**Hand-over note: visit to the palletizing systems supplier**

They supply handling equipment to builders of bagging lines for cement and feed. They want a four-axis palletizing robot arm with a bag gripper, ready to anchor to the hall floor, because hand stacking limits their customers' lines. Volume is 400 a year.

**The work**
- Payload 110 kg, gripper included, at 2.4 m from the robot's vertical axis.
- Bags up to 50 kg, 600 mm long, 310 to 360 wide and 110 to 135 high. The bag must stay level throughout.
- Pick-up: roller conveyor, tops 1,100 mm above the floor, 1,850 mm from the axis. Roller pitch is 80 mm, gaps are 30 mm, the space below the tops is 70 mm deep, and the side frames stand 800 mm apart.
- Set-down: a 1,200 × 1,000 mm pallet, 150 high, its centre 1,400 mm from the axis and its long side facing the robot. Finished stacks reach 1,800 mm above the floor.
- Swing at least ±150°, at 145°/s. Turn the bag at least ±180°, at 400°/s.

**The site**
- Everything fixed to the floor stays within a 1,500 mm circle.
- The whole machine weighs at most 1,600 kg, for platforms.
- Dusty hall, behind a fence.
- Their cabinet holds the drives and supplies 400 V, 24 V, an RS-422 line and DeviceNet. Air is 6 bar.
- Tool flange to ISO 9409-1-125-6-M10, since some builders fit their own grippers.
- If power or air fails, the arm must hold its position and the gripper its bag. A person trapped by the arm must be freed with the drives off.

**The maker** has machining, gear cutting, sheet metal, welding, electronics and paint shops, and buys from foundries, forges, moulders, extruders and the usual catalogues.

## Design

## What the pallet and the bag ask

The payload alone loads the waist with 110 × 9.81 × 2.4 = 2,590 N·m. I take a lifted bag at 2 g: 50 × 2 × 9.81 = 981 N.

The stack sets the height. A claw that reaches under the bag hangs about 508 mm below the flange at its lowest. It must open above bags already laid, so the flange has to rise to 1,800 + 508 = 2,308 mm above the floor. For the first layer it comes down to 150 + 508 = 658 mm.

## Where the motors sit, and what keeps the bag level

I use a 945 mm lower arm and a 1,025 mm upper arm. The shoulder is 260 mm ahead of the waist axis, and the flange 220 mm ahead of the wrist pivot. With the controller holding the arms 25° to 155° apart, they span 1,923 mm. Reach is 260 + 1,923 + 220 = 2,403 mm.

| Question | Option | Result |
|---|---|---|
| Drive of the upper arm | Motor and reducer at the elbow, 72.5 kg | Adds 72.5 × 9.81 × 0.941 = 669 N·m to the shoulder, and the elbow motor's reaction of 1,880 × cos 20° = 1,767 N·m; it then needs about 5,320 of 3,136 N·m: fails |
| | **Both motors in the frame; crank and parallel rod** | About 2,960 N·m |
| Level flange | Fifth motor, of the size that turns the bag | Payload 237 and wrist about 74 N·m exceed its rated 270 |
| | **Two levelling parallelograms** | Heavier, but level even without power |
| Height | Feet on the floor | Flange reaches 1,786 mm: too low |
| | **1,000 mm pedestal** | 2,786 mm |
| Grip | Suction | Leaks on dusty sacks; drops the bag without vacuum |
| | Side clamps | 981 / (2 × 0.3) = 1,635 N a side on a soft bag |
| | **Tines from below** | Carry the weight directly |

## Torque, axis by axis

The link masses are estimates: wrist 50 kg, upper arm 70, link and levelling rods 35, lower arm 95, parallel rod 17.

- **Lower arm, leaning 85°:** (110 + 50 + 70 + 35) × 9.81 × 0.941 + (95 + 17) × 9.81 × 0.47 = 2,960 N·m. The drive gives 3,136 rated and 7,840 at peak.
- **Upper arm, level:** 160 × 9.81 × 1.025 + 70 × 9.81 × 0.4 = 1,880 N·m, from an equal drive.
- **Waist:** inertia is about 1,300 kg·m² at full reach. The peak of 6,700 N·m gives 5.2 rad/s², so 145°/s takes about half a second.
- **Flange:** with 110 kg at a 0.3 m radius of gyration, inertia is 10 kg·m². The rated 270 N·m reaches 400°/s in about 0.26 s.

The motors may run at 4,000 rpm. The waist needs 145 / 6 × 157.3 = 3,801 rpm and the flange 400 / 6 × 57 = 3,800 rpm.

All reducers are bought cycloidal units, whose main bearings also carry the joints. The waist unit is hollow. Its motor stands beside the axis and drives it through 24 and 106 teeth of module 3, which leaves the middle free for cables.

## Rods that never go flat

Each levelling parallelogram has 300 mm arms. Set at 40° and 152°, they stay at least 20° from the dead line over the whole travel. At 20° the payload pulls the upper rod with 237 / (0.3 × sin 20°) = 2.3 kN. With acceleration I allow 8.8 kN, an estimate to be tested. The overhung pins then bear about 69 MPa where they step down to 25 mm.

The lower rod bows 68 mm backward to pass the shoulder reducer. Self-aligning bearings would let the rods roll, so acetal washers beside the eyes steady them. Elbow and wrist turn in opposed tapered roller bearings.

Rubber dampers lie about a degree beyond the working range of the waist and both shoulder axes. At the waist they meet a pin, 50 mm across at its root, which sees 6,700 / 0.28 = 24 kN. In a crash at full speed it is meant to bend before its seat gives, and be renewed; whether it stops the arm's 1,300 × 2.53² / 2 = 4,160 J has to be worked out.

## A claw that fits between the rollers

Each jaw has nine 12 mm tines at the conveyor's 80 mm pitch. A tine carries up to 85 N at its tip: 85 × 220 / 170 mm³ = 110 MPa.

A 50 mm cylinder turns each jaw with 980 N × 86.6 mm = 85 N·m. The worst bag is the narrowest. With the presser's 290 N it loads a jaw with 635 N at 122 mm, or 78 N·m.

Side plates square the bag and set to 456, 416, 376 or 336 mm apart. The presser steadies it from above. The valves stay put without power, and a check valve on each cylinder keeps its jaw shut without air.

## Iron where it is stiff, aluminium where it is lifted

At 400 a year, sand-casting patterns pay and allow hollow arms. Most castings need 1.5° draft, 3 mm of stock on most machined faces, and openings for their cores.

| Pieces | Material | Process |
|---|---|---|
| Base, frame, arms, crank, rods, link, motor flanges, claw levers | Ductile iron | Sand cast, machined; the pivot seats of frame, arms, crank, rods and link ground |
| Wrist housing, connector box | Aluminium A356 | Sand cast, machined |
| Pivot shafts and pins | 42CrMo4, already tempered | Turned, ground |
| Waist gears | 42CrMo4, already tempered | Turned, hobbed; no quench to warp them |
| Stop pin, jaw shafts | S355 | Turned |
| Pedestal | S235 | Laser cut, drum rolled, welded; top machined alone |
| Cable brackets | Galvanised DX51D | Laser cut, bent |
| Claw rails, tine bars | Aluminium 6063, 6061 | Sawn, bars drilled |
| Side plates | Aluminium 5052 | Laser cut, bent |
| Tines | Stainless 420 | Bent soft, then hardened |
| Pads, gaskets | NBR | Laser cut |
| Thrust washers, cable guide | Acetal | Turned |

The pedestal's top is never welded. It is screwed down on 3 mm of chocking resin, which takes up the warp of the welded flange below.

Motors, reducers, bearings, shaft seals, cylinders, valves and connectors are bought.

## Cables through a turning waist

The harness enters through a sealed connector box, is tied just inside the base, and rises through an 86 mm guide. Inside base and waist the motor cores are loose, fine-stranded wires, because they twist with every swing. From the deck on, each motor has a screened cable. The wrist's lines run inside both arms. The claw's lead parts at the wrist and is tied there, so plug and coupling take no pull.

## Putting it together, and getting back in

1. Bolt the waist reducer and base under the frame; add the connector box and the waist motor.
2. Lower the joined lower arm and crank between the cheeks. The 10 mm left on each side is bridged by the reducers, which come in from outside.
3. Add the shoulder motors, upper arm, parallel rod, wrist, then levelling rods; draw in the harness.
4. Bolt the robot to the pedestal, fit adapter and claw, close the covers.

The claw comes off by six screws. The connector box draws out backward with its harness while the robot stays bolted down. A panel on the frame has one brake-release button for each axis.

A power cut takes away the cabinet's 24 V that these buttons need, and a released shoulder brake lets the arm sink onto whoever is under it. So each robot is to come with a 24 V hand battery and a 6 mm hexagon key on a 400 mm lever; neither is in the model yet. The battery has its own push button and plugs into a motor's brake socket in place of the cable. The key opens the plug in the cover of each large motor and fits the end of the shaft behind it. At full lean, raising the arm takes 2,960 / (185 × 0.8) = 20 N·m, or 50 N on the lever, and about three turns lift the flange 100 mm. The manual must have the key put in and held before any shoulder brake is released. Letting go of the button closes the brake, which holds the arm while the lever is set back.

## Against the brief

| Target | Verdict |
|---|---|
| 110 kg at 2.4 m | Reach met, 2,403 mm. Torque not shown: 2,960 of 3,136 N·m rests on estimated masses, which must be worked out from the model; full load to be tested. Claw and bag take 45 + 50 = 95 kg by estimate |
| Bags | Sizes met: 280 to 400 wide, 155 high; the presser comes down to about 96 mm; 700 mm side plates. Grip not shown: the jaws have only 8% of their torque in hand at an assumed 2 g. The real acceleration must be worked out, and larger cylinders fitted if it is higher; to be tested |
| Level bag | Met by the linkage until the jaws open: its rods match the arms, 945 and 1,025 mm; deflection to be worked out and tested |
| Conveyor | Met: 12 mm tines enter the 30 mm gaps, dip 55 of 70 mm, and below the roller tops they stay within about 742 of 800 mm across; 1,850 mm is within reach |
| Pallet and stack | Met: at 658 mm the flange covers radii of 960 to 1,882 mm; bag centres need 1,055 to 1,771. At 2,308 mm it covers still more |
| Swing and turn | Met: ±165° and ±300°, at the asked speeds |
| 1,500 mm circle | Met: 1,306 mm over the box lid's corners |
| 1,600 kg | Met by estimate: 925 + 400 + 45 = 1,370 kg |
| Supplies, tool flange | Met: all five supplies enter at the connector plate; the flange has six M10 on 125 mm, an 80 mm pilot and a 10 mm dowel |
| Hold on failure, release by hand | Spring brakes, check valves and release buttons provided; hand battery and key still to be added. The shoulder brakes must be specified for at least 2,960 / 185 = 16 N·m. By calculation, 50 N on the key's lever raises the arm without power; holding and freeing to be tested |
| Dust | Gear rooms, motors, bearings and boxes sealed; to be tested |
| 400 a year | Processes suit it; not costed |

Still open:
- The shoulder has only 6% of rated torque in hand at full lean. If the true masses use it up, the arms must be lightened.
- Beside a bag already laid, the next one falls up to about 190 mm, with nothing to keep it level. The buyer must say whether the bags bear that; if not, the jaws must open in less height.
- The upper arm's casting may hold shrinkage voids. Its feeders must be settled with the foundry before release, and first castings must be sectioned.
- The claw cylinders' clevises have 0.2 mm a side on their lugs, and a few may bind: the 15 mm plates must be held under 15.4 mm, finish included.
- Some cut edges are not broken and need deburring by hand.

design.py (build123d, millimetres) builds the pieces and their assembly, and ends with product, the parts list, where each made piece names the folder of its shop programs. Its other words: bodies: what moves as one, the first standing still; joins: how the copies of a body hold; joints: a tree, each at 0 in the pose drawn; stops: copies that meet at the end of a range; loops: pins that close a linkage; couples: gears, screws, belts and cables; order: each copy with the way it comes from, and how far; show: about six seconds of the product at work; stands: false if it is held, hung or bolted down; mounted: what a wall, door or bench holds; yearly: how many are made in a year; spec: the ratings, loads, sizes and flows of such a product; drives: what moves each axis; tools: tool points with their payload; unit: two parts of one bought reducer or screw; harnesses: wires and cables with their ends, holds and runs, cut to length. Part 1 of 5:

FILE: design.py
"""Four-axis palletizing robot, 110 kg at 2.4 m, with pedestal and bag claw.

Links are drawn with x forward, y to the robot's left and z up, each about its own first pivot.
"""
import math
from collections import defaultdict, namedtuple
from contextlib import contextmanager
from functools import cache

from build123d import *


# A machined feature. up: the side that the tool comes from; places: the middles of its mouths; cored: the hole that is there before.
Cut = namedtuple("Cut", "kind up places d depth cored", defaults=[0])
# A turned shape along z. outside: (diameter, up to z) from start; front, back: (diameter, depth) of the bores in the upper and lower end.
Turned = namedtuple("Turned", "start outside through front back", defaults=[0, (), ()])
# A diamond pin. Its head: diameter over the lands, their width, width across the relief, height, length of the lead-in; shank: (diameter, length).
Diamond = namedtuple("Diamond", "d land width height lead shank")


def polar(radius, angle):
    return radius * math.cos(math.radians(angle)), radius * math.sin(math.radians(angle))


def ring(circle, count, first=0, centre=(0, 0)):
    return [(centre[0] + u, centre[1] + v) for u, v in (polar(circle / 2, first + 360 * k / count) for k in range(count))]


def corners(u, v):
    return [(u, v), (-u, v), (-u, -v), (u, -v)]


def at_x(x, points):
    return [(x, y, z) for y, z in points]


def at_y(y, points):
    return [(x, y, z) for x, z in points]


def at_z(z, points):
    return [(x, y, z) for x, y in points]


# ---------------------------------------------------------------- axes and pose
PEDESTAL_H = 1000
SHOULDER = (260, 742.5)
LOWER_ARM = 945
UPPER_ARM = 1025
CRANK = 400
WRIST_OUT, WRIST_DOWN = 220, 251.5
LEVEL_REAR = polar(300, 152)
LEVEL_FRONT = polar(300, 40)
LEVEL_LUG = (SHOULDER[0] + LEVEL_REAR[0], SHOULDER[1] + LEVEL_REAR[1])
ORIGIN, ELBOW, TIP, TAIL, AXIS_4 = (0, 0), (0, LOWER_ARM), (UPPER_ARM, 0), (-CRANK, 0), (WRIST_OUT, 0)
POSE_1, POSE_2, POSE_3, POSE_4 = 16, 14, 5.5, -16
RANGE_1, RANGE_2, RANGE_3, RANGE_4 = (-165, 165), (-40, 85), (-20, 120), (-300, 300)

# ---------------------------------------------------------------- shop sizes
DRAFT = 1.5
BLEND = 8
STOCK = 3
LEAD_IN = 0.8
EDGE_BREAK = 0.5
RING_GRIP = 0.02  # the seats of outer bearing rings are N7
PITCH = {3: 0.5, 4: 0.7, 5: 0.8, 6: 1, 8: 1.25, 10: 1.5, 12: 1.75, 16: 2, 20: 2.5, 24: 3}
CLEAR = {3: 3.4, 4: 4.5, 5: 5.5, 6: 6.6, 8: 9, 10: 11, 12: 13.5, 16: 17.5, 20: 22, 24: 26}
TAP_DRILL = {3: 2.5, 4: 3.3, 5: 4.2, 6: 5, 8: 6.8, 10: 8.5, 12: 10.2, 16: 14, 20: 17.5, 24: 21}
WAYS = {"+X": (1, 0, 0), "-X": (-1, 0, 0), "+Y": (0, 1, 0), "-Y": (0, -1, 0), "+Z": (0, 0, 1), "-Z": (0, 0, -1)}
DOWEL_D, DOWEL_L, DOWEL_IN = 10, 24, 16
CARRIER_PIN = Diamond(9.97, 2, 8, DOWEL_L - DOWEL_IN, 2, (DOWEL_D, DOWEL_IN))  # clocks a reducer's carrier; it is relieved toward the pilot, so their distance may be 0.2 off
GAUGE_D = 8  # each axis is at zero when a two-pin gauge enters the reamed holes on both sides of its joint
CLINCH_HOLE = {4: 5.4, 6: 8.7}  # self-clinching nuts
COUNTERSINK, SUNK = 22.8, 0.2  # ISO 10642 M10, its head just under the face
O_RING_CORD, O_RING_GROOVE = 3, (2.4, 4)  # squeezed 20%
O_RING_LEAD, O_RING_LEAD_ANGLE = 2, 30
OIL_WAY_D, OIL_WAY_SEAT = 8, 16

# ---------------------------------------------------------------- motors and reducers
Motor = namedtuple("Motor", "square flats length flange spigot circle screw shaft shaft_length key bearing plug")
WAIST_MOTOR = Motor(180, 192, 215, 18, 130, 215, 12, 35, 66, (10, 8, 20), (40, 68, 15), 23)
SHOULDER_MOTOR = WAIST_MOTOR._replace(length=270)
WRIST_MOTOR = Motor(120, 128, 158, 12, 95, 145, 8, 19, 40, (6, 6, 20), (25, 47, 12), 17)
MOTOR_COVER_T, MOTOR_END, MOTOR_SOCKETS_X = 8, 48, (20, -3, -22)
# The waist gears are hobbed in steel that is already tempered, so no quench warps them: 560 MPa on the flanks at peak torque, of 750 allowed
GEAR_MODULE, PINION_TEETH, WHEEL_TEETH, GEAR_WIDTH, BACKLASH = 3, 24, 106, 22, 0.12
WAIST_MOTOR_ANGLE = 122
WAIST_MOTOR_AT = polar(GEAR_MODULE * (PINION_TEETH + WHEEL_TEETH) / 2, WAIST_MOTOR_ANGLE)
WAIST_RATIO, SHOULDER_RATIO, WRIST_RATIO = 35.61, 185, 57
# The cases have their catalogue's spigots and screw circles; each carrier's screws stand on one plain circle
WAIST_CASE_SCREWS, WAIST_CARRIER_SCREWS, WAIST_DOWEL = ring(410, 16, 11.25), ring(250, 12, 15), [(125, 0)]
WAIST_SPIGOT, WAIST_PILOT = 370, 160
SHOULDER_CASE_SCREWS, SHOULDER_CARRIER_SCREWS, SHOULDER_DOWEL = ring(304, 16, 11.25), ring(175, 10, 18), [(87.5, 0)]
SHOULDER_SPIGOT, SHOULDER_FLANGE, SHOULDER_PILOT = 284, 325, 100
CARRIER_O_RING = 215  # keeps in the oil that creeps along the carrier's screws
WRIST_DOWEL_ANGLE = 120
WRIST_CASE_SCREWS, WRIST_CARRIER_SCREWS, WRIST_DOWEL = ring(175, 8, 22.5), ring(56, 6), [polar(50, WRIST_DOWEL_ANGLE)]
WRIST_SPIGOT, WRIST_PILOT = 160, 130
WAIST_DRAIN, WRIST_DRAIN = (152, 0), (-50, 0)  # the upright reducers drain through their carriers
INPUT_DEPTH = 25  # an input gear is drawn onto the end of its motor's shaft by a centre screw

# ---------------------------------------------------------------- pivots
ARM_BEARING, ELBOW_BEARING, ROD_BEARING, SUPPORT_BEARING = (40, 68, 19), (50, 80, 20), (25, 52, 23), (65, 100, 18)
ARM_SEAL, ELBOW_SEAL, SEAL_Z = (40, 60, 8), (50, 72, 8), 5
SUPPORT_PLAY, SUPPORT_FLOAT = 0.03, 2  # the two reducers locate the arms; the bearing between them slides in its seat
STUB_DEPTH, STUB_BOSS, FORK_GAP, FORK_FACE, FORK_SHOULDER = 24, 42, 3, 44, 17
LINK_ROOT_D, LINK_ROOT_DEPTH, ELBOW_THREAD = 60, 42, 24  # 1170 N m from the levelling rods press 70 MPa on this seat's edge
PIN_ROOT_D, PIN_DEPTH = 40, 26  # 8.8 kN from the upper rod press 95 MPa on this seat's edge
EYE_W, EYE_GAP, EYE_R = 46, 4, 48
EYE_SHOULDER = (EYE_W - ROD_BEARING[2]) / 2
CLEVIS_IN, CLEVIS_OUT, CLEVIS_R, CLEVIS_BORE = EYE_W / 2 + EYE_GAP, 58, 58, 60
KEEPER_SCREWS = [(42 - CRANK, 15), (42 - CRANK, -15)]
BRACKET_PITCH = 36

# ---------------------------------------------------------------- end stops: pads of 90 Shore A rubber, bonded to plates and backed by the castings
DAMPER_SIZE, DAMPER_PLATE_T, DAMPER_T, DAMPER_HOLE = (70, 60), 5, 25, 18
DAMPER_HOLES = [(-22, 0), (22, 0)]


def bracket_screws(*brackets):
    """The two screws of each cable bracket, given as (u, v, the cable's heading)."""
    return [screw for u, v, heading in brackets for screw in ring(BRACKET_PITCH, 2, heading + 90, (u, v))]


def rim_screws(size, spans, centre=ORIGIN):
    """Screws round a gasketed cover, in so many even spans each way that the gasket stays squeezed between them."""
    us, vs = ([length * (k / count - 0.5) for k in range(count + 1)] for length, count in zip(size, spans))
    return [(centre[0] + u, centre[1] + v) for u in us for v in vs if u in (us[0], us[-1]) or v in (vs[0], vs[-1])]


def fork_seat(name, up, centre, hub_half, boss, bearing=ARM_BEARING, seal=ARM_SEAL, cored=0):
    """The seat of a tapered roller bearing and its seal in one ear of a fork."""
    side = WAYS[up][1]
    mouth = at_y(side * (hub_half + FORK_FACE), [centre])
    return {f"{name} face": Cut("face", up, mouth, boss, STOCK),
            f"{name} bearing seat": Cut("seat", up, mouth, bearing[1] - RING_GRIP, FORK_FACE - FORK_SHOULDER, cored),
            f"{name} seal seat": Cut("seat", up, at_y(side * (hub_half + FORK_SHOULDER), [centre]), seal[1], FORK_SHOULDER - 2, cored)}


def pin_seat(name, up, centre, y, boss, d, depth, screw, thread, kind="tap through"):
    """The blind seat of a pin or stub shaft, with the thread for its centre screw."""
    return {f"{name} face": Cut("face", up, at_y(y, [centre]), boss, STOCK),
            f"{name} seat": Cut("seat", up, at_y(y, [centre]), d, depth),
            f"{name} thread": Cut(kind, up, at_y(y - WAYS[up][1] * depth, [centre]), screw, thread)}


def carrier_seat(up, y, boss, stock):
    """The face that a shoulder reducer's output is bolted to."""
    return {"carrier face": Cut("face", up, at_y(y, [ORIGIN]), boss, stock),
            "carrier pilot": Cut("seat", up, at_y(y, [ORIGIN]), SHOULDER_PILOT, 8),
            "carrier groove": Cut("groove", up, at_y(y, [ORIGIN]), CARRIER_O_RING + O_RING_GROOVE[1], O_RING_GROOVE[0], CARRIER_O_RING - O_RING_GROOVE[1]),
            "carrier threads": Cut("tap", up, at_y(y, SHOULDER_CARRIER_SCREWS), 16, 28),
            "carrier dowel": Cut("ream", up, at_y(y, SHOULDER_DOWEL), DOWEL_D, DOWEL_IN)}


def clevis_seat(stock):
    """The two lugs that carry a pin of the parallel rod. Nothing bears on their cast inner faces."""
    return {"left lug face": Cut("face", "+Y", at_y(CLEVIS_OUT, [TAIL]), 2 * CLEVIS_R + 4, stock),
            "right lug face": Cut("face", "-Y", at_y(-CLEVIS_OUT, [TAIL]), 2 * CLEVIS_R + 4, stock),
            "left pin seat": Cut("seat", "+Y", at_y(CLEVIS_OUT, [TAIL]), CLEVIS_BORE, CLEVIS_OUT - CLEVIS_IN + 2),
            "right pin seat": Cut("seat", "-Y", at_y(-CLEVIS_OUT, [TAIL]), CLEVIS_BORE, CLEVIS_OUT - CLEVIS_IN + 2),
            "keeper threads": Cut("tap", "-Y", at_y(-CLEVIS_OUT, KEEPER_SCREWS), 8, 17)}


# ---------------------------------------------------------------- base
BASE_X, BASE_Y, BASE_CORNER = 381, 360, 85
SOLE_Z, FOOT_SEAT_Z, FOOT_Z, BASE_TOP, WAIST_Z = 17, 42, 45, 195, 235
NECK_R, BASE_WALL, BASE_SEAT_Z = 197, 11, 205
FOOT_BOLTS, EYE_BOLTS, FOOT_PAD_W = corners(*polar(400, 52.5)), corners(*polar(400, 37.5)), 76
FOOT_PADS = [((a[0] + b[0]) / 2, (a[1] + b[1]) / 2) for a, b in zip(FOOT_BOLTS, EYE_BOLTS)]
FOOT_FACE_D, GUIDE_PINS, GUIDE_PIN = 184, FOOT_PADS[::2], (20, 50)
DIAMOND_PIN = Diamond(19.95, 3, 14, 22, 4, (12, 18))  # the second pin is relieved toward the first, so their pitch may be 0.4 off
SIDE_BAY, SIDE_BAY_SLOPE = (-205, 205, -354, 354), 8
LONG_BAY, LONG_BAY_SLOPE = (-420, 268, -198, 198), 2
BUTTRESS_FOOT, BUTTRESS_TOP = (200, 378, 120, 190), (200, 317, 128, 184)
FRONT_STEP, FRONT_STEP_Z = (230, 350, -150, 150), 88
STOP_LUG, STOP_LUG_Z, WAIST_DAMPER = (-334, -226, -19, 19), 262, (-278, 233)
BASE_WINDOW = (-125, 125, 42, 165)
# The connector box is the base's service cover: it is screwed on from its own inside, and draws out backward with the harness and its tie
BOX_BOSS, BOX_SCREWS, BASE_EARTH = 21, [(y, z) for y in (142, -142) for z in (82, 148)], (142, 115)
NECK_HOLES_Z = 218
BASE_CEILING = 179
BASE_CUTS = {
    "tooling holes": Cut("drill", "+Z", at_z(FOOT_Z + 1, corners(240, 235) + corners(362, 208)), 8, 31),
    "reducer face": Cut("face", "+Z", at_z(WAIST_Z, [ORIGIN]), 2 * NECK_R + 4, STOCK, 116),
    "reducer pilot": Cut("seat", "+Z", at_z(WAIST_Z, [ORIGIN]), WAIST_PILOT, 8, 116),
    "reducer screw holes": Cut("drill", "+Z", at_z(WAIST_Z, WAIST_CARRIER_SCREWS), CLEAR[16], 36),
    "reducer dowel": Cut("ream", "+Z", at_z(WAIST_Z, WAIST_DOWEL), DOWEL_D, DOWEL_IN),
    "stop lug face": Cut("pad", "+Z", [(sum(STOP_LUG[:2]) / 2, 0, STOP_LUG_Z)], (112, 50), STOCK),
    "damper threads": Cut("tap through", "+Y", [(WAIST_DAMPER[0] + u, STOP_LUG[3], WAIST_DAMPER[1]) for u, _ in DAMPER_HOLES], 6, 2 * STOP_LUG[3]),
    "oil way seat": Cut("spot", "+Z", at_z(WAIST_Z, [WAIST_DRAIN]), OIL_WAY_SEAT, O_RING_GROOVE[0]),
    "oil way": Cut("drill", "+Z", at_z(WAIST_Z, [WAIST_DRAIN]), OIL_WAY_D, WAIST_Z - NECK_HOLES_Z + 2),
    "drain thread": Cut("tap", "+X", [(NECK_R + 1, 0, NECK_HOLES_Z)], 12, 14),
    "drain passage": Cut("drill", "+X", [(NECK_R + 1, 0, NECK_HOLES_Z)], OIL_WAY_D + 1, NECK_R + 4 - WAIST_DRAIN[0]),
    "gauge hole": Cut("ream", "-Y", [(0, -NECK_R - 1, NECK_HOLES_Z)], GAUGE_D, 14),
    "equipment thread": Cut("tap through", "+Y", [(0, BASE_Y, (SOLE_Z + FOOT_Z) / 2)], 8, 20),
    "guide pin holes": Cut("ream", "-Z", at_z(0, GUIDE_PINS), GUIDE_PIN[0] + 0.08, 28),
    "reducer screw seats": Cut("spot", "-Z", at_z(BASE_SEAT_Z - 3, WAIST_CARRIER_SCREWS), 28, 3),
    "box threads": Cut("tap through", "-X", at_x(-BASE_X, [*BOX_SCREWS, BASE_EARTH]), 6, BOX_BOSS),
}
for hand, pair in (("left", slice(0, 2)), ("right", slice(2, 4))):
    BASE_CUTS |= {
        f"{hand} pads": Cut("face", "-Z", at_z(0, FOOT_PADS[pair]), FOOT_FACE_D, STOCK),
        f"{hand} foot seats": Cut("bore", "+Z", at_z(FOOT_Z + 1, FOOT_BOLTS[pair] + EYE_BOLTS[pair]), 48, FOOT_Z + 1 - FOOT_SEAT_Z),
        f"{hand} foot holes": Cut("spot", "+Z", at_z(FOOT_SEAT_Z, FOOT_BOLTS[pair]), CLEAR[24], FOOT_SEAT_Z + 0.5),
        f"{hand} foot threads": Cut("tap", "+Z", at_z(FOOT_SEAT_Z, EYE_BOLTS[pair]), 16, 30)}

# ---------------------------------------------------------------- frame
DRUM_R, DRUM_Z, DECK_Z, GEAR_ROOM_D, GEAR_ROOM_Z = 236, 298, 424, 356, 402
MOTOR_BOSS_R, MOTOR_BOSS_Z, WAIST_MOTOR_Z = 130, 356, 440
RIGHT_CHEEK, LEFT_CHEEK, CHEEK_T, CHEEK_WEB, CHEEK_RING_R = -120, 180, 60, 46, 188
REDUCER_SEAT = 30
FLOOR_Z0 = 404
RIGHT_CHEEK_OUTLINE = [(28, FLOOR_Z0, 14), (388, FLOOR_Z0, 34), (492, 897, 44), (160, 926, 300), (-112, 958, 62), (-22, 790, 300), (32, 610, 400)]
LEFT_CHEEK_OUTLINE = [(62, FLOOR_Z0, 14), (388, FLOOR_Z0, 34), (492, 897, 44), (250, 918, 100), (84, 770, 100), (84, 560, 300)]
FRAME_GAP = (-250, 520, DECK_Z, 980)
NOSE_OUTLINE, NOSE_HALF = [(200, 345), (356, 345, 16), (384, 418), (200, 418)], 56
NOSE_WEB_OUTLINE, NOSE_WEB_HALF = [(130, 376), (335, 386, 12), (350, 412), (130, 412)], 140
LIFTING_EYE, LIFTING_EYE_D = (437, 854), 40
CHEEK_WINDOW, CHEEK_WINDOW_W = ((195, 485), (295, 485)), 70
PANEL_AT, PANEL_BOSS, PANEL_SIZE, PANEL_Y, PANEL_POCKET, PANEL_DEPTH = (232, 457), (280, 92), (272, 88), 252, (204, 56), 48
PANEL_SCREWS = rim_screws((244, 72), (4, 1))
GROMMET_D, PANEL_BUNDLE_D = 40, 15
LEVEL_Y = -208
STOP_PIN_AT, STOP_PIN_Z, STOP_PIN_D, STOP_PIN_DEPTH = (280, 0), 348, 50, 62
# A shoulder stop. seat: the middle of the face under its dampers; angle: the way that face looks; dampers, lug: their places along y.
Stop = namedtuple("Stop", "seat angle dampers lug")
STOPS = {"axis 2 front": Stop((398, 580), 90, (-37, 37), (-80, 80)), "axis 2 rear": Stop((63, 850), 32, (-69,), (RIGHT_CHEEK, -32)),
         "axis 3 up": Stop((135, 551), 105, (140,), (105, LEFT_CHEEK)), "axis 3 down": Stop((290, 572), 20, (140,), (105, LEFT_CHEEK))}
WAYS |= {name: (polar(1, stop.angle)[0], 0, polar(1, stop.angle)[1]) for name, stop in STOPS.items()}
STOP_BLOCK, STOP_BLEND = [(0, -34, 3), (0, 34, 3), (-48, 28, 12), (-48, -28, 12)], 4
STOP_BEAM = [(356, 496, 10), (402, 496, 10), (412, 556, 6), (356, 556, 6)]
DECK_SEAL = (110, 130, 12)
GUIDE_SCREWS = ring(150, 3, 62)
DECK_BRACKETS, DECK_EARTH = [(175, 16, 0), (125, 80, 180)], (160, -75)
DRAIN_PLUG, FILL_PLUG = (0, DRUM_R - 2, 336), (-110, -70, DECK_Z)
FRAME_DRAINS = [(x, y) for x in (250, 295, 340) for y in (-90, 90)]
CHEEK_THREADS = [(352, 530), (112, 516), (46, 680), (22, 780)]
FRAME_CUTS = {
    "drain holes": Cut("drill", "+Z", at_z(DECK_Z, FRAME_DRAINS), 8, 44),
    "left equipment threads": Cut("tap", "+Y", at_y(LEFT_CHEEK + CHEEK_WEB, CHEEK_THREADS[:2]), 8, 20),
    "right equipment threads": Cut("tap through", "-Y", at_y(RIGHT_CHEEK - CHEEK_WEB, CHEEK_THREADS), 8, CHEEK_WEB),
    "waist face": Cut("face", "-Z", at_z(DRUM_Z, [ORIGIN]), 2 * DRUM_R + 4, STOCK, 356),
    "waist seat": Cut("seat", "-Z", at_z(DRUM_Z, [ORIGIN]), WAIST_SPIGOT, 36, 360),
    "waist threads": Cut("tap", "-Z", at_z(DRUM_Z, WAIST_CASE_SCREWS), 12, 26),
    "stop pin face": Cut("bore", "-Z", at_z(STOP_PIN_Z - 4, [STOP_PIN_AT]), STOP_PIN_D + 6, 4),
    "stop pin seat": Cut("seat", "-Z", at_z(STOP_PIN_Z, [STOP_PIN_AT]), STOP_PIN_D, STOP_PIN_DEPTH),
    "waist motor face": Cut("face", "+Z", at_z(WAIST_MOTOR_Z, [WAIST_MOTOR_AT]), 2 * MOTOR_BOSS_R + 2, STOCK, 120),
    "waist motor seat": Cut("seat", "+Z", at_z(WAIST_MOTOR_Z, [WAIST_MOTOR_AT]), WAIST_MOTOR.spigot, 12, 120),
    "waist motor threads": Cut("tap", "+Z", at_z(WAIST_MOTOR_Z, ring(WAIST_MOTOR.circle, 4, WAIST_MOTOR_ANGLE + 45, WAIST_MOTOR_AT)), 12, 20),
    "bracket threads": Cut("tap", "+Z", at_z(DECK_Z, bracket_screws(*DECK_BRACKETS)), 5, 12),
    "guide threads": Cut("tap", "+Z", at_z(DECK_Z, GUIDE_SCREWS), 6, 11),
    "earth thread": Cut("tap", "+Z", at_z(DECK_Z, [DECK_EARTH]), 6, 13),
    "fill plug thread": Cut("tap through", "+Z", [FILL_PLUG], 12, DECK_Z - GEAR_ROOM_Z),
    "plug seat": Cut("spot", "+Y", [(0, DRUM_R + 1, DRAIN_PLUG[2])], 20, 3),
    "plug thread": Cut("tap", "+Y", [DRAIN_PLUG], 12, 16),
    "plug passage": Cut("drill", "+Y", [DRAIN_PLUG], 8, 54),
    "deck seal seat": Cut("bore", "-Z", at_z(GEAR_ROOM_Z, [ORIGIN]), DECK_SEAL[1], DECK_Z - GEAR_ROOM_Z + 1, 120),
    "stop pin screw hole": Cut("drill", "+Z", at_z(DECK_Z, [STOP_PIN_AT]), CLEAR[12], DECK_Z - STOP_PIN_Z - STOP_PIN_DEPTH + 1),
    "panel face": Cut("pad", "+Y", at_y(PANEL_Y, [PANEL_AT]), (PANEL_BOSS[0] + 2, PANEL_BOSS[1] + 2), STOCK),
    "panel cable hole": Cut("spot", "+Y", at_y(PANEL_Y - PANEL_DEPTH + 1, [PANEL_AT]), GROMMET_D, 27),
    "panel threads": Cut("tap", "+Y", at_y(PANEL_Y, [(PANEL_AT[0] + u, PANEL_AT[1] + v) for u, v in PANEL_SCREWS]), 5, 13),
    **{f"{name} damper threads": Cut("tap", name, [(stop.seat[0], y + u, stop.seat[1]) for y in stop.dampers for u, _ in DAMPER_HOLES], 6, 14) for name, stop in STOPS.items()},
    "gauge hole of the waist": Cut("ream", "-Y", [(0, -DRUM_R, 315)], GAUGE_D, 14),
    "gauge holes of the shoulder": Cut("ream", "+X", [(458, y, SHOULDER[1]) for y in (RIGHT_CHEEK - 18, LEFT_CHEEK + 18)], GAUGE_D, 16),
    **pin_seat("levelling pin", "-Y", LEVEL_LUG, LEVEL_Y, 104, PIN_ROOT_D, PIN_DEPTH, 10, EYE_W - PIN_DEPTH),
}
for hand, up, inner in (("left", "+Y", LEFT_CHEEK), ("right", "-Y", RIGHT_CHEEK)):
    outer, seat = inner + WAYS[up][1] * CHEEK_T, inner + WAYS[up][1] * REDUCER_SEAT
    FRAME_CUTS |= {
        f"{hand} ring face": Cut("face", up, at_y(outer - WAYS[up][1], [SHOULDER]), 2 * CHEEK_RING_R + 6, STOCK + 1, 272),
        f"{hand} flange room": Cut("bore", up, at_y(outer, [SHOULDER]), SHOULDER_FLANGE + 2, CHEEK_T - REDUCER_SEAT, 272),
        f"{hand} reducer seat": Cut("seat", up, at_y(seat, [SHOULDER]), SHOULDER_SPIGOT, REDUCER_SEAT + 4, 272),
        f"{hand} reducer threads": Cut("tap through", up, at_y(seat, [(SHOULDER[0] + u, SHOULDER[1] + v) for u, v in SHOULDER_CASE_SCREWS]), 12, REDUCER_SEAT)}

# ---------------------------------------------------------------- lower arm; rows: along the arm, back, front, half width
LOWER_ROWS = [(0, -118, 121, 103), (95, -84, 138, 103), (190, -51, 145, 102), (294, -37, 144, 100), (409, -34, 140, 98), (524, -34, 134, 98),
              (639, -40, 123, 102), (755, -56, 106, 110), (847, -65, 88, 114), (945, -66, 68, 114)]
LOWER_ROOM_ROWS = [(60, -86, 122, 64), (120, -63, 131, 76), (190, -42, 136, 92), (294, -28, 135, 91), (409, -25, 131, 89), (524, -25, 125, 89),
                   (639, -31, 114, 92), (720, -42, 102, 86), (790, -50, 90, 72)]
LOWER_CORNER, LOWER_HUB_R, LOWER_HUB_Y, LOWER_GAP_Y, EAR_R = 26, 129, (-110, 105), (-68, 75), 73
LOWER_FOOT_GAP = [(-190, -180), (200, -180), (200, 105), (-190, 105)]
LOWER_HEAD_GAP = [(-130, 745), (170, 705), (170, 1070), (-130, 1070)]
ELBOW_HALF = 76
LOWER_WINDOW, LOWER_WINDOW_W = ((45, 475), (36, 620)), 86
LOWER_BACK_PADS = [([(-20, 455), (-56, 470, 6), (-56, 525, 6), (-20, 540)], 40), ([(-40, 705), (-76, 728, 6), (-50, 745)], 40)]
BUFFER_BOSS, BUFFER_BOSS_HALF, BUFFER_X, BUFFER_Z = [(-24, 280), (-52, 292, 5), (-52, 388, 5), (-24, 400)], 62, -52, 340
BUFFER_SCREWS = [(0, -22), (0, 22)]
LOWER_BRACKETS, LOWER_PAD_Y, PAD_T = [(50, 315, 90), (50, 390, 90)], 84, 9
LOWER_TOOLING = [(100, 150), (-20, 150), (-30, 850), (50, 850)]
LOWER_CUTS = {
    **{f"tooling holes {up}": Cut("ream", up, at_y(WAYS[up][1] * 116, LOWER_TOOLING), 8, 52) for up in ("+Y", "-Y")},
    **carrier_seat("-Y", LOWER_HUB_Y[0], 2 * LOWER_HUB_R + 2, STOCK),
    "support face": Cut("face", "+Y", at_y(LOWER_HUB_Y[1], [ORIGIN]), 2 * LOWER_HUB_R + 2, STOCK),
    "support bearing seat": Cut("seat", "+Y", at_y(LOWER_HUB_Y[1], [ORIGIN]), SUPPORT_BEARING[1] + SUPPORT_PLAY, SUPPORT_BEARING[2] + SUPPORT_FLOAT, 80),
    **fork_seat("left ear", "+Y", ELBOW, ELBOW_HALF, 2 * EAR_R + 2),
    **fork_seat("right ear", "-Y", ELBOW, ELBOW_HALF, 2 * EAR_R + 2, ELBOW_BEARING, ELBOW_SEAL),
    "bracket screw seats": Cut("bore", "+Y", at_y(LOWER_PAD_Y + 18, bracket_screws(*LOWER_BRACKETS)), 13, 9),
    "bracket screw holes": Cut("drill", "+Y", at_y(LOWER_PAD_Y + PAD_T, bracket_screws(*LOWER_BRACKETS)), CLEAR[6], 12),
    "gauge hole": Cut("ream", "+X", [(LOWER_HUB_R, (LOWER_HUB_Y[0] + LOWER_GAP_Y[0]) / 2, 0)], GAUGE_D, 16),
    "buffer threads": Cut("tap through", "-X", [(BUFFER_X, y, BUFFER_Z + z) for y, z in BUFFER_SCREWS], 8, 28),
}

# ---------------------------------------------------------------- crank
CRANK_HUB_R, CRANK_Y = 122, (113, 170)
CRANK_SIDE = [(0, 0, CRANK_HUB_R), (-218, 134, -120), (*TAIL, CLEVIS_R), (-215, 0, 100)]
CRANK_HORN = [polar(60, 51), (*polar(200, 51), 4), (*polar(200, 64), 14), (-40, 108)]  # meets the damper that ends the downward travel
CRANK_PLAN = [(150, 107), (150, 176), (-172, 176, 70), (-318, 62, 30), (-480, 62), (-480, -62), (-292, -62, 50), (-196, 107, 30)]
CRANK_SLOT = [(-CRANK - 70, -95), (65 - CRANK, -95), (65 - CRANK, -18), (185 - CRANK, 38), (185 - CRANK, 70), (-CRANK - 70, 70)]
CRANK_ROOT_TOP, CRANK_CHILLS = (-275, 50, 25), ring(100, 4, 60)[1:]  # where the fork's riser stands, and where the hub is chilled
CRANK_CUTS = {
    **carrier_seat("+Y", CRANK_Y[1], 404, 6),
    "gauge hole": Cut("ream", "+X", [(CRANK_HUB_R, sum(CRANK_Y) / 2, 0)], GAUGE_D, 14),
    "journal face": Cut("face", "-Y", at_y(CRANK_Y[0], [ORIGIN]), 270, 8),
    "journal seat": Cut("seat", "-Y", at_y(CRANK_Y[0], [ORIGIN]), 70, 30),
    **clevis_seat(5),
}

# ---------------------------------------------------------------- upper arm; rows: along the arm, underside, top, half width
UPPER_ROWS = [(-400, -44, 52, 54), (-345, -16, 59, 55), (-295, 4, 60, 58), (-235, 5, 63, 63), (-175, 5, 108, 68), (-110, 4, 164, 71), (-40, 3, 190, 73),
              (60, 5, 194, 73), (150, 18, 189, 72), (255, 28, 178, 70), (480, 9, 148, 65), (655, -12, 122, 61), (826, -32, 92, 57), (1025, -52, 54, 52)]
UPPER_WALL, UPPER_CORNER = 7, 19
UPPER_ROOM_ROWS = [(-170, 17, 100, 60), (-110, 14, 154, 64), *[(x, z0 + UPPER_WALL, z1 - UPPER_WALL, y - UPPER_WALL) for x, z0, z1, y in UPPER_ROWS[6:-1]], (975, -40, 57, 46)]
ELBOW_HUB_R, TIP_R, TIP_HALF = 63, 59, 56
ELBOW_WEB = [(-170, 40), (-170, 12), (-70, 6, 50), (-48, -30), (48, -30), (76, 6, 60), (190, 30), (190, 50)]
# One barrel joins the seats of both elbow shafts, and the box is closed behind it; the harness comes in from below, in front of it.
ELBOW_BARREL_R, ELBOW_GAP, ELBOW_GAP_HALF = 52, [(20, -110), (205, -110), (205, 70, 24), (20, 70, 24)], 34
ELBOW_CORES = {"+Y": (32, 16), "-Y": (52, LINK_ROOT_DEPTH - ELBOW_HALF - STOCK)}  # diameter and floor; the web between them takes both centre screws
TIP_GAP = [(870, -15, 15), (1010, -36), (1130, -75), (1130, 150), (870, 150)]
TAIL_GAP = [(-510, -110), (-275, -110), (-275, 0), (-335, 110), (-510, 110)]
UPPER_WINDOWS, UPPER_WINDOW_W = [((27, 112), (177, 101)), ((587, 64), (671, 53)), ((842, 30), (920, 19))], 54
TAIL_POCKETS, TAIL_POCKET_W = [((-272, 33), (-232, 33)), ((-188, 34), (-112, 34))], 17
TAIL_ROOM, TAIL_ROOM_HALF = [(-330, 18, 10), (-140, 18, 10), (-140, 116, 10), (-228, 50, 20), (-330, 50, 10)], 42
TAIL_PAD, TAIL_PAD_HALF = [(-290, 45), (-222, 45), (-232, 92, 7), (-280, 92, 7)], 44
UPPER_THREADS = [(254, 120), (250, 80), (730, 66), (726, 26)]
UPPER_BOSSES, UPPER_BOSS_R, ELBOW_THREADS = [(UPPER_THREADS[1], 72), (UPPER_THREADS[3], 62)], 17, [(-42, 102), (-94, 98)]
TIP_LUG, TIP_LUG_HALF = [(972, -40), (976, -72, 5), (994, -72, 5), (998, -40)], 30
UPPER_BRACKETS = [(312, 98, 54), (784, 40, 44)]
UPPER_CUTS = {
    "left equipment threads": Cut("tap through", "+Y", at_y(72, UPPER_THREADS), 8, 30),
    "right equipment threads": Cut("tap through", "-Y", at_y(-72, UPPER_THREADS), 8, 30),
    "elbow equipment threads": Cut("tap through", "+Y", at_y(74, ELBOW_THREADS), 8, 12),
    **clevis_seat(STOCK),
    "bracket screw seats": Cut("bore", "+Y", [p for x, z, y in UPPER_BRACKETS for p in at_y(y + 18, bracket_screws((x, z, 0)))], 13, 9),
    "bracket screw holes": Cut("drill", "+Y", [p for x, z, y in UPPER_BRACKETS for p in at_y(y + PAD_T, bracket_screws((x, z, 0)))], CLEAR[6], 12),
}
UPPER_CUTS |= pin_seat("left elbow shaft", "+Y", ORIGIN, ELBOW_HALF, 2 * ELBOW_HUB_R + 2, ARM_BEARING[0], STUB_DEPTH, 12, ELBOW_THREAD, "tap")
UPPER_CUTS["left elbow shaft thread"] = Cut("tap", "+Y", at_y(ELBOW_CORES["+Y"][1], [ORIGIN]), 12, ELBOW_THREAD)
UPPER_CUTS |= pin_seat("right elbow shaft", "-Y", ORIGIN, -ELBOW_HALF, 2 * ELBOW_HUB_R + 2, LINK_ROOT_D, LINK_ROOT_DEPTH, 12, ELBOW_THREAD, "tap")
for hand, up in (("left", "+Y"), ("right", "-Y")):
    UPPER_CUTS |= pin_seat(f"{hand} wrist shaft", up, TIP, WAYS[up][1] * TIP_HALF, 2 * TIP_R + 2, ARM_BEARING[0], STUB_DEPTH, 12, STUB_BOSS - STUB_DEPTH)

# ---------------------------------------------------------------- rods and link; a rod lies along z from its first eye
PARALLEL_SHANK = [(-38, 0), (38, 0), (29, 130, 300), (29, LOWER_ARM - 130, 300), (38, LOWER_ARM), (-38, LOWER_ARM), (-29, LOWER_ARM - 130, 300), (-29, 130, 300)]
BOW, BOW_START = 68, 195
UPPER_SHANK = [(-33, 0), (33, 0), (23, 140, 300), (23, UPPER_ARM - 140, 300), (33, UPPER_ARM), (-33, UPPER_ARM), (-23, UPPER_ARM - 140, 300), (-23, 140, 300)]
PARALLEL_T, LEVEL_T, LEVEL_W, FLUTE_W, FLUTE_DEPTH = 34, 26, 54, 24, 7
HORN_Y = -108
UPPER_ROD_Y, LOWER_ROD_Y = HORN_Y - EYE_GAP - EYE_W / 2, LEVEL_Y - EYE_GAP - EYE_W / 2
LINK_INNER_Y = HORN_Y - 2 * EYE_GAP - EYE_W
LINK_Y, LINK_T, LINK_HUB_R, LINK_HUB_Y = (LINK_INNER_Y + LEVEL_Y) / 2, 26, 64, -123
LINK_OUTLINE = [(-282, 128), (-20, -18), (35, -14), (252, 192), (235, 227), (-272, 168)]
LINK_WINDOW = [(-205, 124, 16), (-80, 60, 30), (55, 62, 30), (178, 182, 12)]
LINK_PAD = (56, 112, 141, 190)
LINK_NECK_R = 52  # the upper rod passes it until axis 3 is 5 degrees beyond its range
LINK_SEATS, LINK_SEAL_BORE, LINK_SEAL_T = (24, 36), 84, 4  # the greased felt ring is squeezed to 3


def eye_cuts(name, centre, up):
    """A rod's eye: the bearing goes in from the side up, against a shoulder."""
    side, other = WAYS[up][1], "-Y" if up == "+Y" else "+Y"
    return {f"{name} eye face": Cut("face", up, at_y(side * EYE_W / 2, [centre]), 2 * EYE_R + 4, STOCK),
            f"{name} eye back": Cut("face", other, at_y(-side * EYE_W / 2, [centre]), 2 * EYE_R + 4, STOCK),
            f"{name} bearing seat": Cut("seat", up, at_y(side * EYE_W / 2, [centre]), ROD_BEARING[1] - RING_GRIP, EYE_W - EYE_SHOULDER, 42)}


def tooling_holes(y, thickness, *places):
    return {"tooling holes": Cut("drill", "+Y", at_y(y + thickness / 2, places), 6, thickness + 1)}


TOOLING_Z = 95
ROD_EYES = eye_cuts("lower", ORIGIN, "-Y") | eye_cuts("upper", ELBOW, "-Y")
PARALLEL_ROD_CUTS = ROD_EYES | tooling_holes(0, PARALLEL_T, (0, TOOLING_Z), (0, LOWER_ARM - TOOLING_Z))
LOWER_ROD_CUTS = ROD_EYES | tooling_holes(0, LEVEL_T, *((-BOW * TOOLING_Z / BOW_START, z) for z in (TOOLING_Z, LOWER_ARM - TOOLING_Z)))
UPPER_ROD_CUTS = eye_cuts("link", ORIGIN, "+Y") | eye_cuts("wrist", (0, UPPER_ARM), "-Y") | tooling_holes(0, LEVEL_T, (0, TOOLING_Z), (0, UPPER_ARM - TOOLING_Z))
LINK_CUTS = {
    **tooling_holes(LINK_Y, LINK_T, (-170, 155), (-130, 62), (105, 90), (130, 196)),
    "inner hub face": Cut("face", "+Y", at_y(LINK_HUB_Y, [ORIGIN]), 2 * LINK_NECK_R + 2, STOCK),
    "inner nut room": Cut("bore", "+Y", at_y(LINK_HUB_Y, [ORIGIN]), 82, 5, 48),
    "inner bearing seat": Cut("seat", "+Y", at_y(LINK_HUB_Y - 5, [ORIGIN]), ARM_BEARING[1] - RING_GRIP, LINK_SEATS[0] - 5, 48),
    "outer hub face": Cut("face", "-Y", at_y(LEVEL_Y, [ORIGIN]), 2 * LINK_HUB_R + 2, STOCK),
    "outer bearing seat": Cut("seat", "-Y", at_y(LEVEL_Y, [ORIGIN]), ARM_BEARING[1] - RING_GRIP, LINK_SEATS[1], 48),
    "front boss back": Cut("face", "-Y", at_y(LEVEL_Y, [LEVEL_FRONT]), 2 * EYE_R + 2, STOCK),
    **pin_seat("front pin", "+Y", LEVEL_FRONT, LINK_INNER_Y, 2 * EYE_R + 2, PIN_ROOT_D, PIN_DEPTH, 10, EYE_W + STOCK - PIN_DEPTH),
    **pin_seat("rear pin", "-Y", LEVEL_REAR, LEVEL_Y, 2 * EYE_R + 2, PIN_ROOT_D, PIN_DEPTH, 10, EYE_W + STOCK - PIN_DEPTH),
}

# ---------------------------------------------------------------- wrist
WRIST_R, WRIST_Z, WRIST_MOTOR_Z, WRIST_LUG_R, WRIST_IN, WRIST_OUTSIDE = 105, -165, -105, 61, 72, 96
WRIST_FLOOR_Z, WRIST_BRACKET, WRIST_PLUG_Z, CAP_RECESS_D, LUG_CORE_D = -108, (119, 43, 45), -141, 86, 50
HORN_IN, HORN_OUTSIDE, HORN_POCKET_DEPTH = 63, 104, 4  # the upper rod pulls beside the horn with up to 8.8 kN
HORN_OUTLINE = [(0, 0, 58), (140, -128, 22), (240, -118, 10), (*LEVEL_FRONT, 38), (88, 96, -68)]
WRIST_LUG_OUTLINE, WRIST_LUG_POCKET = [(0, 0, 58), (140, -128, 22), (178, -124, 10)], [(74, -60, 20), (118, -94, 15)]
HORN_POCKET = [(62, -48, 12), (140, -100, 12), (226, -100, 12), (235, 120, 18), (196, 120, 18), (160, -14, 60), (78, -14, 10)]
WRIST_GAP = [(-90, -150), (78, -150), (78, WRIST_FLOOR_Z, 4), (340, WRIST_FLOOR_Z), (340, 270), (-90, 270)]
WRIST_CUTS = {
    **tooling_holes(-(HORN_IN + HORN_OUTSIDE) / 2, HORN_OUTSIDE - HORN_IN, (208, 70), (210, 10), (210, -70), (165, -60), (135, -30)),
    **fork_seat("left lug", "+Y", ORIGIN, TIP_HALF, 2 * WRIST_LUG_R + 2, cored=LUG_CORE_D),
    **fork_seat("right lug", "-Y", ORIGIN, TIP_HALF, 2 * WRIST_LUG_R + 2, cored=LUG_CORE_D),
    "right lug face": Cut("bore", "-Y", at_y(HORN_Y - STOCK, [ORIGIN]), CAP_RECESS_D, STOCK - HORN_Y - TIP_HALF - FORK_FACE, LUG_CORE_D),
    **pin_seat("horn pin", "-Y", LEVEL_FRONT, HORN_Y, 2 * EYE_R + 2, PIN_ROOT_D, PIN_DEPTH, 10, EYE_W - PIN_DEPTH),
    "reducer face": Cut("face", "-Z", at_z(WRIST_Z, [AXIS_4]), 2 * WRIST_R + 4, STOCK),
    "reducer seat": Cut("seat", "-Z", at_z(WRIST_Z, [AXIS_4]), WRIST_SPIGOT, 17, 130),
    "reducer threads": Cut("tap", "-Z", at_z(WRIST_Z, [(WRIST_OUT + x, y) for x, y in WRIST_CASE_SCREWS]), 8, 21),
    "motor face": Cut("pad", "+Z", at_z(WRIST_MOTOR_Z, [AXIS_4]), (WRIST_MOTOR.square + 2,) * 2, STOCK),
    "motor seat": Cut("seat", "-Z", at_z(WRIST_MOTOR_Z - 29, [AXIS_4]), WRIST_MOTOR.spigot, 33, 84),
    "motor lead-in": Cut("lead-in", "+Z", at_z(WRIST_MOTOR_Z, [AXIS_4]), WRIST_MOTOR.spigot, O_RING_LEAD),
    "motor threads": Cut("tap", "+Z", at_z(WRIST_MOTOR_Z, ring(WRIST_MOTOR.circle, 4, -45, AXIS_4)), 8, 16),
    "bracket threads": Cut("tap", "+Z", at_z(WRIST_FLOOR_Z, bracket_screws(WRIST_BRACKET)), 5, 12),
    "gauge hole": Cut("ream", "+X", [(WRIST_OUT + WRIST_R, 0, WRIST_PLUG_Z)], GAUGE_D, 14),
}
for hand, up in (("left", "+Y"), ("right", "-Y")):
    mouth = at_y(WAYS[up][1] * (WRIST_R - 2), [(WRIST_OUT, WRIST_PLUG_Z)])
    WRIST_CUTS |= {f"{hand} plug seat": Cut("spot", up, at_y(WAYS[up][1] * (WRIST_R + 1), [(WRIST_OUT, WRIST_PLUG_Z)]), 20, 3),
                   f"{hand} plug thread": Cut("tap", up, mouth, 12, 14), f"{hand} plug passage": Cut("drill", up, mouth, 8, 38)}

# ---------------------------------------------------------------- turned pieces; z = 0 is the face that they sit on
JOURNAL, TIGHT, EASY = 0.02, 0.06, 0.05  # oversize of a bearing journal, of a press fit, and play of a pilot
LINK_Z = (-LINK_HUB_Y - ELBOW_HALF + LINK_SEATS[0], -LEVEL_Y - ELBOW_HALF - LINK_SEATS[1])
STUB_SCREW_Z, LOCK_PITCH = 30, 1.5
ARM_NUT, ELBOW_NUT, NUT_INSERT = (40, 58, 12), (50, 70, 13), 4  # GUK nuts; the thread runs on through the nylon insert
STUB_END, LINK_STEP, LINK_END, LINK_FILLET = 50, LINK_Z[0] - ARM_BEARING[2], 129, 0.8
STUB_SHAFT = Turned(-STUB_DEPTH, [(ARM_BEARING[0] + JOURNAL, STUB_END)], CLEAR[12], [(20, STUB_END - STUB_SCREW_Z)])
LINK_SHAFT = Turned(-LINK_ROOT_DEPTH, [(LINK_ROOT_D + TIGHT, 0), (ELBOW_BEARING[0] + JOURNAL, LINK_STEP), (ARM_BEARING[0] + JOURNAL, LINK_END)],
                    CLEAR[12], [(20, LINK_END - STUB_SCREW_Z)])
STUB_THREADS, LINK_THREADS = [(ARM_NUT[0], STUB_END, 33)], [(ELBOW_NUT[0], LINK_STEP, 34), (ARM_NUT[0], LINK_END, 112)]
ARM_CAP = Turned(-6, [(ARM_BEARING[1] + TIGHT, 0), (78, 10)], back=[(62, 13.5)])
LINK_CAP = Turned(-6, [(ARM_BEARING[1] + TIGHT, 0), (104, 5)], back=[(62, 6)])
PIN_COLLAR = EYE_GAP + EYE_SHOULDER
ROD_PIN = Turned(-PIN_DEPTH, [(PIN_ROOT_D + 2 * JOURNAL, EYE_GAP), (32, PIN_COLLAR), (ROD_BEARING[0] + JOURNAL, PIN_COLLAR + ROD_BEARING[2] - 0.5)], CLEAR[10])
THRUST_PLAY, CLEVIS_PLAY = 0.2, 0.1  # a levelling rod may lean 0.3 degrees on its self-aligning bearings; the horn's pin tilts 0.18 at most
THRUST_WASHER, CLEVIS_WASHER = Turned(0, [(78, EYE_GAP - THRUST_PLAY)], PIN_ROOT_D + 0.3), Turned(0, [(CLEVIS_BORE - 1, EYE_GAP - CLEVIS_PLAY)], 32.2)
END_WASHER = Turned(0, [(32, 6)], CLEAR[10])
EYE_CAP = Turned(-EYE_SHOULDER, [(ROD_BEARING[1] + TIGHT, 0), (70, 5)], 19, back=[(45, EYE_SHOULDER)])
EYE_RING = Turned(-EYE_SHOULDER, [(ROD_BEARING[1] + TIGHT, 0)], 45)
KEEPER_T, KEEPER_GROOVE, KEEPER_OUTLINE = 6, (50, 6.2), (25.5, 54, -27, 27)  # DIN 15058 axle holder
# The pin comes in from the right and the spacer from the left; a screw clamps the bearing's inner ring between them.
CLEVIS_SHOULDER, CLEVIS_NOSE, CLEVIS_SCREW_SEAT = CLEVIS_OUT - ROD_BEARING[2] / 2, 21, 11
CLEVIS_PIN = Turned(-CLEVIS_SHOULDER - ROD_BEARING[2] - CLEVIS_NOSE, [(ROD_BEARING[0] + JOURNAL, -CLEVIS_SHOULDER), (32, CLEVIS_IN - CLEVIS_OUT), (CLEVIS_BORE - JOURNAL, 12)])
CLEVIS_PIN_CUTS = {"clamp thread": Cut("tap", "-Z", [(0, 0, CLEVIS_PIN.start)], 10, 19), "puller thread": Cut("tap", "+Z", [(0, 0, 12)], 12, 18)}

CLEVIS_SPACER = Turned(-CLEVIS_SHOULDER, [(32, CLEVIS_IN - CLEVIS_OUT), (CLEVIS_BORE - JOURNAL, 0)], CLEAR[10], [(18, CLEVIS_SCREW_SEAT)], [(ROD_BEARING[0] + EASY, CLEVIS_NOSE + 1)])
SUPPORT_JOURNAL = Turned(-29, [(70 + TIGHT, 0), (76, CRANK_Y[0] - LOWER_HUB_Y[1]), (SUPPORT_BEARING[0] + JOURNAL, 26)], 40)
# The pin bears the waist's peak torque at 210 MPa; in a crash at full speed it bends before its seat gives, and is renewed.
STOP_PIN = Turned(-128, [(38, -116), (41, -58), (STOP_PIN_D - JOURNAL, STOP_PIN_DEPTH)])
STOP_PIN_CUTS = {"thread": Cut("tap", "+Z", [(0, 0, STOP_PIN_DEPTH)], 12, 26)}
BUFFER_SIZE, BUFFER_PLATE_T, BUFFER_T, BUFFER_HOLE = (116, 80), 8, 25, 18
CABLE_GUIDE = Turned(-14, [(98, 0), (168, 12)], 86)
GUIDE_CUTS = {"screw holes": Cut("drill", "+Z", at_z(12, GUIDE_SCREWS), CLEAR[6], 13)}
GEAR_Z, WHEEL_WEB, WHEEL_SCREWS = 376, 10, ring(156, 6)
PINION = Turned(-0.5, [(GEAR_MODULE * (PINION_TEETH + 2), 26)], WAIST_MOTOR.shaft)
PINION_WASHER = Turned(0, [(46, 5)], CLEAR[12])
WHEEL = Turned(0, [(GEAR_MODULE * (WHEEL_TEETH + 2), GEAR_WIDTH)], 130, [(280, GEAR_WIDTH - WHEEL_WEB)])
WHEEL_CUTS = {"screw holes": Cut("drill", "+Z", at_z(WHEEL_WEB, WHEEL_SCREWS), CLEAR[8], WHEEL_WEB + 1)}
DISK_T, DISK_RECESS, DISK_R, DISK_DRAIN_Z, TOOL_PILOT = 39.5, 8, 82.5, 22, 80
TURNING_DISK = Turned(0, [(160, 8), (2 * DISK_R, DISK_T + 5)], 0, [(WRIST_PILOT, 5)], [(TOOL_PILOT, DISK_RECESS)])  # ISO 9409-1-125-6-M10
TOOL_SCREWS, TOOL_DOWEL = ring(125, 6, 30), [(62.5, 0)]
DISK_CUTS = {
    "screw seats": Cut("spot", "-Z", at_z(DISK_RECESS, WRIST_CARRIER_SCREWS), 18, 11),
    "screw holes": Cut("drill", "-Z", at_z(DISK_RECESS + 11, WRIST_CARRIER_SCREWS), CLEAR[10], 21),
    "tool threads": Cut("tap", "-Z", at_z(0, TOOL_SCREWS), 10, 20),
    "tool dowel": Cut("ream", "-Z", at_z(0, TOOL_DOWEL), DOWEL_D, DOWEL_IN),
    "carrier dowel": Cut("ream", "+Z", at_z(DISK_T, WRIST_DOWEL), DOWEL_D, DOWEL_IN),
    "oil way seat": Cut("spot", "+Z", at_z(DISK_T, [WRIST_DRAIN]), OIL_WAY_SEAT, O_RING_GROOVE[0]),
    "oil way": Cut("drill", "+Z", at_z(DISK_T, [WRIST_DRAIN]), OIL_WAY_D, DISK_T - DISK_DRAIN_Z + 2),
    "drain thread": Cut("tap", "-X", [(-DISK_R, 0, DISK_DRAIN_Z)], 12, 14),
    "drain passage": Cut("drill", "-X", [(-DISK_R, 0, DISK_DRAIN_Z)], OIL_WAY_D + 1, DISK_R + WRIST_DRAIN[0] + 3),
    "gauge hole": Cut("ream", "+X", [(DISK_R, 0, 30)], GAUGE_D, 10),
}
FLANGE_R, FLANGE_T, FLANGE_DRUM_R, FLANGE_H, FLANGE_SEAT, FLANGE_ROOM = 181, 32, 130, 97, 19, (113, 62)
FLANGE_PLUGS = ring(208, 2, 90)
FLANGE_CUTS = {
    "ring holes": Cut("drill", "+Z", at_z(FLANGE_T, SHOULDER_CASE_SCREWS), CLEAR[12], FLANGE_T + 1),
    "motor threads": Cut("tap", "+Z", at_z(FLANGE_H, ring(SHOULDER_MOTOR.circle, 4, 45)), 12, 20),
    "plug threads": Cut("tap through", "+Z", at_z(FLANGE_H, FLANGE_PLUGS), 12, FLANGE_H - FLANGE_ROOM[1]),
}

# ---------------------------------------------------------------- pedestal, connector box, panel, brackets and boards
PEDESTAL_D, PEDESTAL_WALL, PEDESTAL_TOP_D, PEDESTAL_TOP_T, PEDESTAL_SEAM = 936, 8, 956, 25, 0.2
PEDESTAL_FOOT_D, PEDESTAL_FOOT_T, ANCHORS, RIB_SIZE, RIB_T = 1200, 20, ring(1100, 8, 22.5), (110, 200), 12
PEDESTAL_SKIM, PEDESTAL_WELL = 1.5, 520  # the seats of the robot's feet, and the open middle of the top
# The top is machined alone and never welded: a bed of chocking resin takes up the welded flange's warp, and the screws are drawn once it is hard
PEDESTAL_FLANGE_BORE, PEDESTAL_FLANGE_T, BED_T, PEDESTAL_SCREWS, PEDESTAL_SCREW_SEAT = 830, 20, 3, ring(870, 12), 13
PEDESTAL_SEAT_Z = PEDESTAL_TOP_T - PEDESTAL_SKIM
DRUM_H = PEDESTAL_H - PEDESTAL_SEAT_Z - BED_T - PEDESTAL_FLANGE_T - PEDESTAL_FOOT_T
PEDESTAL_FLANGE_CUTS = {"threads": Cut("tap through", "+Z", at_z(PEDESTAL_FLANGE_T, PEDESTAL_SCREWS), 12, PEDESTAL_FLANGE_T)}
PEDESTAL_CUTS = {"tooling holes": Cut("drill", "+Z", at_z(PEDESTAL_TOP_T, ring(600, 4)), 8, PEDESTAL_TOP_T + 1),
                 "foot seats": Cut("face", "+Z", at_z(PEDESTAL_SEAT_Z, FOOT_PADS), FOOT_FACE_D + 6, PEDESTAL_SKIM),
                 "screw seats": Cut("bore", "+Z", at_z(PEDESTAL_TOP_T, PEDESTAL_SCREWS), 22, PEDESTAL_SCREW_SEAT),
                 "screw holes": Cut("drill", "+Z", at_z(PEDESTAL_TOP_T - PEDESTAL_SCREW_SEAT, PEDESTAL_SCREWS), CLEAR[12], PEDESTAL_TOP_T - PEDESTAL_SCREW_SEAT + 1),
                 "foot threads": Cut("tap through", "+Z", at_z(PEDESTAL_SEAT_Z, FOOT_BOLTS), 24, PEDESTAL_SEAT_Z),
                 "guide pin hole": Cut("ream", "+Z", at_z(PEDESTAL_SEAT_Z, GUIDE_PINS[:1]), GUIDE_PIN[0], PEDESTAL_TOP_T),
                 "diamond pin hole": Cut("ream", "+Z", at_z(PEDESTAL_SEAT_Z, GUIDE_PINS[1:]), DIAMOND_PIN.shank[0], PEDESTAL_TOP_T)}
# The connector box is one closed casting: gaskets under lid and connector plate
BOX_HALF, BOX_LENGTH, BOX_Z0, BOX_Z1, BOX_T, LID_T, LID_OVERHANG = 190, 203, 16, 191, 3, 4, 42
BOX_X, BOX_Z, BOX_H, BOX_REAR = -BASE_X - BOX_LENGTH / 2, (BOX_Z0 + BOX_Z1) / 2, BOX_Z1 - BOX_Z0, -BASE_X - BOX_LENGTH
BOX_WALL, BOX_FLOOR_Z, BOX_WINDOW, BOX_STOCK, BOX_COLLAR = 18, 28, (-155, 155, 42, 165), 5, (52, 4)
BOX_ROOM = (BOX_LENGTH - 2 * BOX_WALL, 2 * (BOX_HALF - BOX_WALL))
BOX_SEAT_X, SEALING_WASHER = 1 - BASE_X - BOX_WALL, (6.7, 11, 1)
LID_SCREWS = rim_screws((BOX_LENGTH - BOX_WALL, 2 * BOX_HALF - BOX_WALL), (3, 7))
PLATE_SCREWS = rim_screws((342, BOX_H - 26), (6, 3), (0, BOX_Z))
TRUNK_D, TRUNK_SEAL_AT, TRUNK_SEAL_D, DECK_BUNDLE_D = 27, (0, 70), 60, 35
TIE_ARM_HEEL, TIE_ARM_L, TONGUE_W = -58, 80, 36
TIE_ARM_AT = (TRUNK_SEAL_AT[0] - TRUNK_D / 2 + TIE_ARM_HEEL, TRUNK_SEAL_AT[1], 90)
OUTLET_SPAN, OUTLET_FOOT, OUTLET_H, OUTLETS = (-52, 146), (-28, -60), 46, {"User socket": (80, 28), "Air inlet": (112, 28)}
TONGUE_X, TONGUE_Z, TONGUE_END, TONGUE_CORNER, LEAD_HEADING = OUTLET_SPAN[1] - TONGUE_W / 2, 52, -210, 6, 55  # the claw's lead is tied under this tongue, so that plug and coupling take no pull
POWER_SOCKET_AT, POWER_CUTOUT, POWER_SCREWS = (75, 100), (86, 35), corners(51.5, 16)  # heavy-duty bulkhead housing, size 16 B
ROUND_SOCKETS = {"Signal socket": ((-85, 130), 20), "User socket": ((-25, 130), 16), "Air inlet": ((-25, 75), 16)}
EARTH_AT, EARTH_RING_Z, EARTH_RING_T = (130, 150), BOX_T + 5.2, 1
BRACKET_T, BRACKET_W, BRACKET_HEEL, BRACKET_TOE, BRACKET_H, TRUNK_BRACKET_H = 3, 28, -35, 26, 62, 114
BRACKET_HOLES, TIE_DOWN = bracket_screws((0, 0, 0)), 18
PANEL_T, GASKET_T, GASKET_GAP, GUARD_SIZE, GUARD_T, BUTTON_D = 4, 1.5, 1.25, (140, 34), 8, 12
BUTTONS, GUARD_SCREWS = [(26 * (k - 1.5), 0) for k in range(4)], [(-61, 0), (61, 0)]
BOARD_T, POST_L, BUTTON_PINS, BUTTON_PIN_D = 1.6, 15, [(0, 2.54), (0, -2.54)], 1.3
BRAKE_BOARD, MEASURING_BOARD, MEASURING_HOLES = (140, 44), (130, 90), corners(60, 40)
BATTERY_AT, BATTERY_SIZE, BATTERY_SCREWS = (-460, 0), (60, 36, 20), [(-38, 0), (38, 0)]
BOARD_AT, BOARD_BOSS_Z = (-485, -100), BOX_FLOOR_Z + 2
BOARD_BOSSES = [(BOARD_AT[0] - v, BOARD_AT[1] + u) for u, v in MEASURING_HOLES]
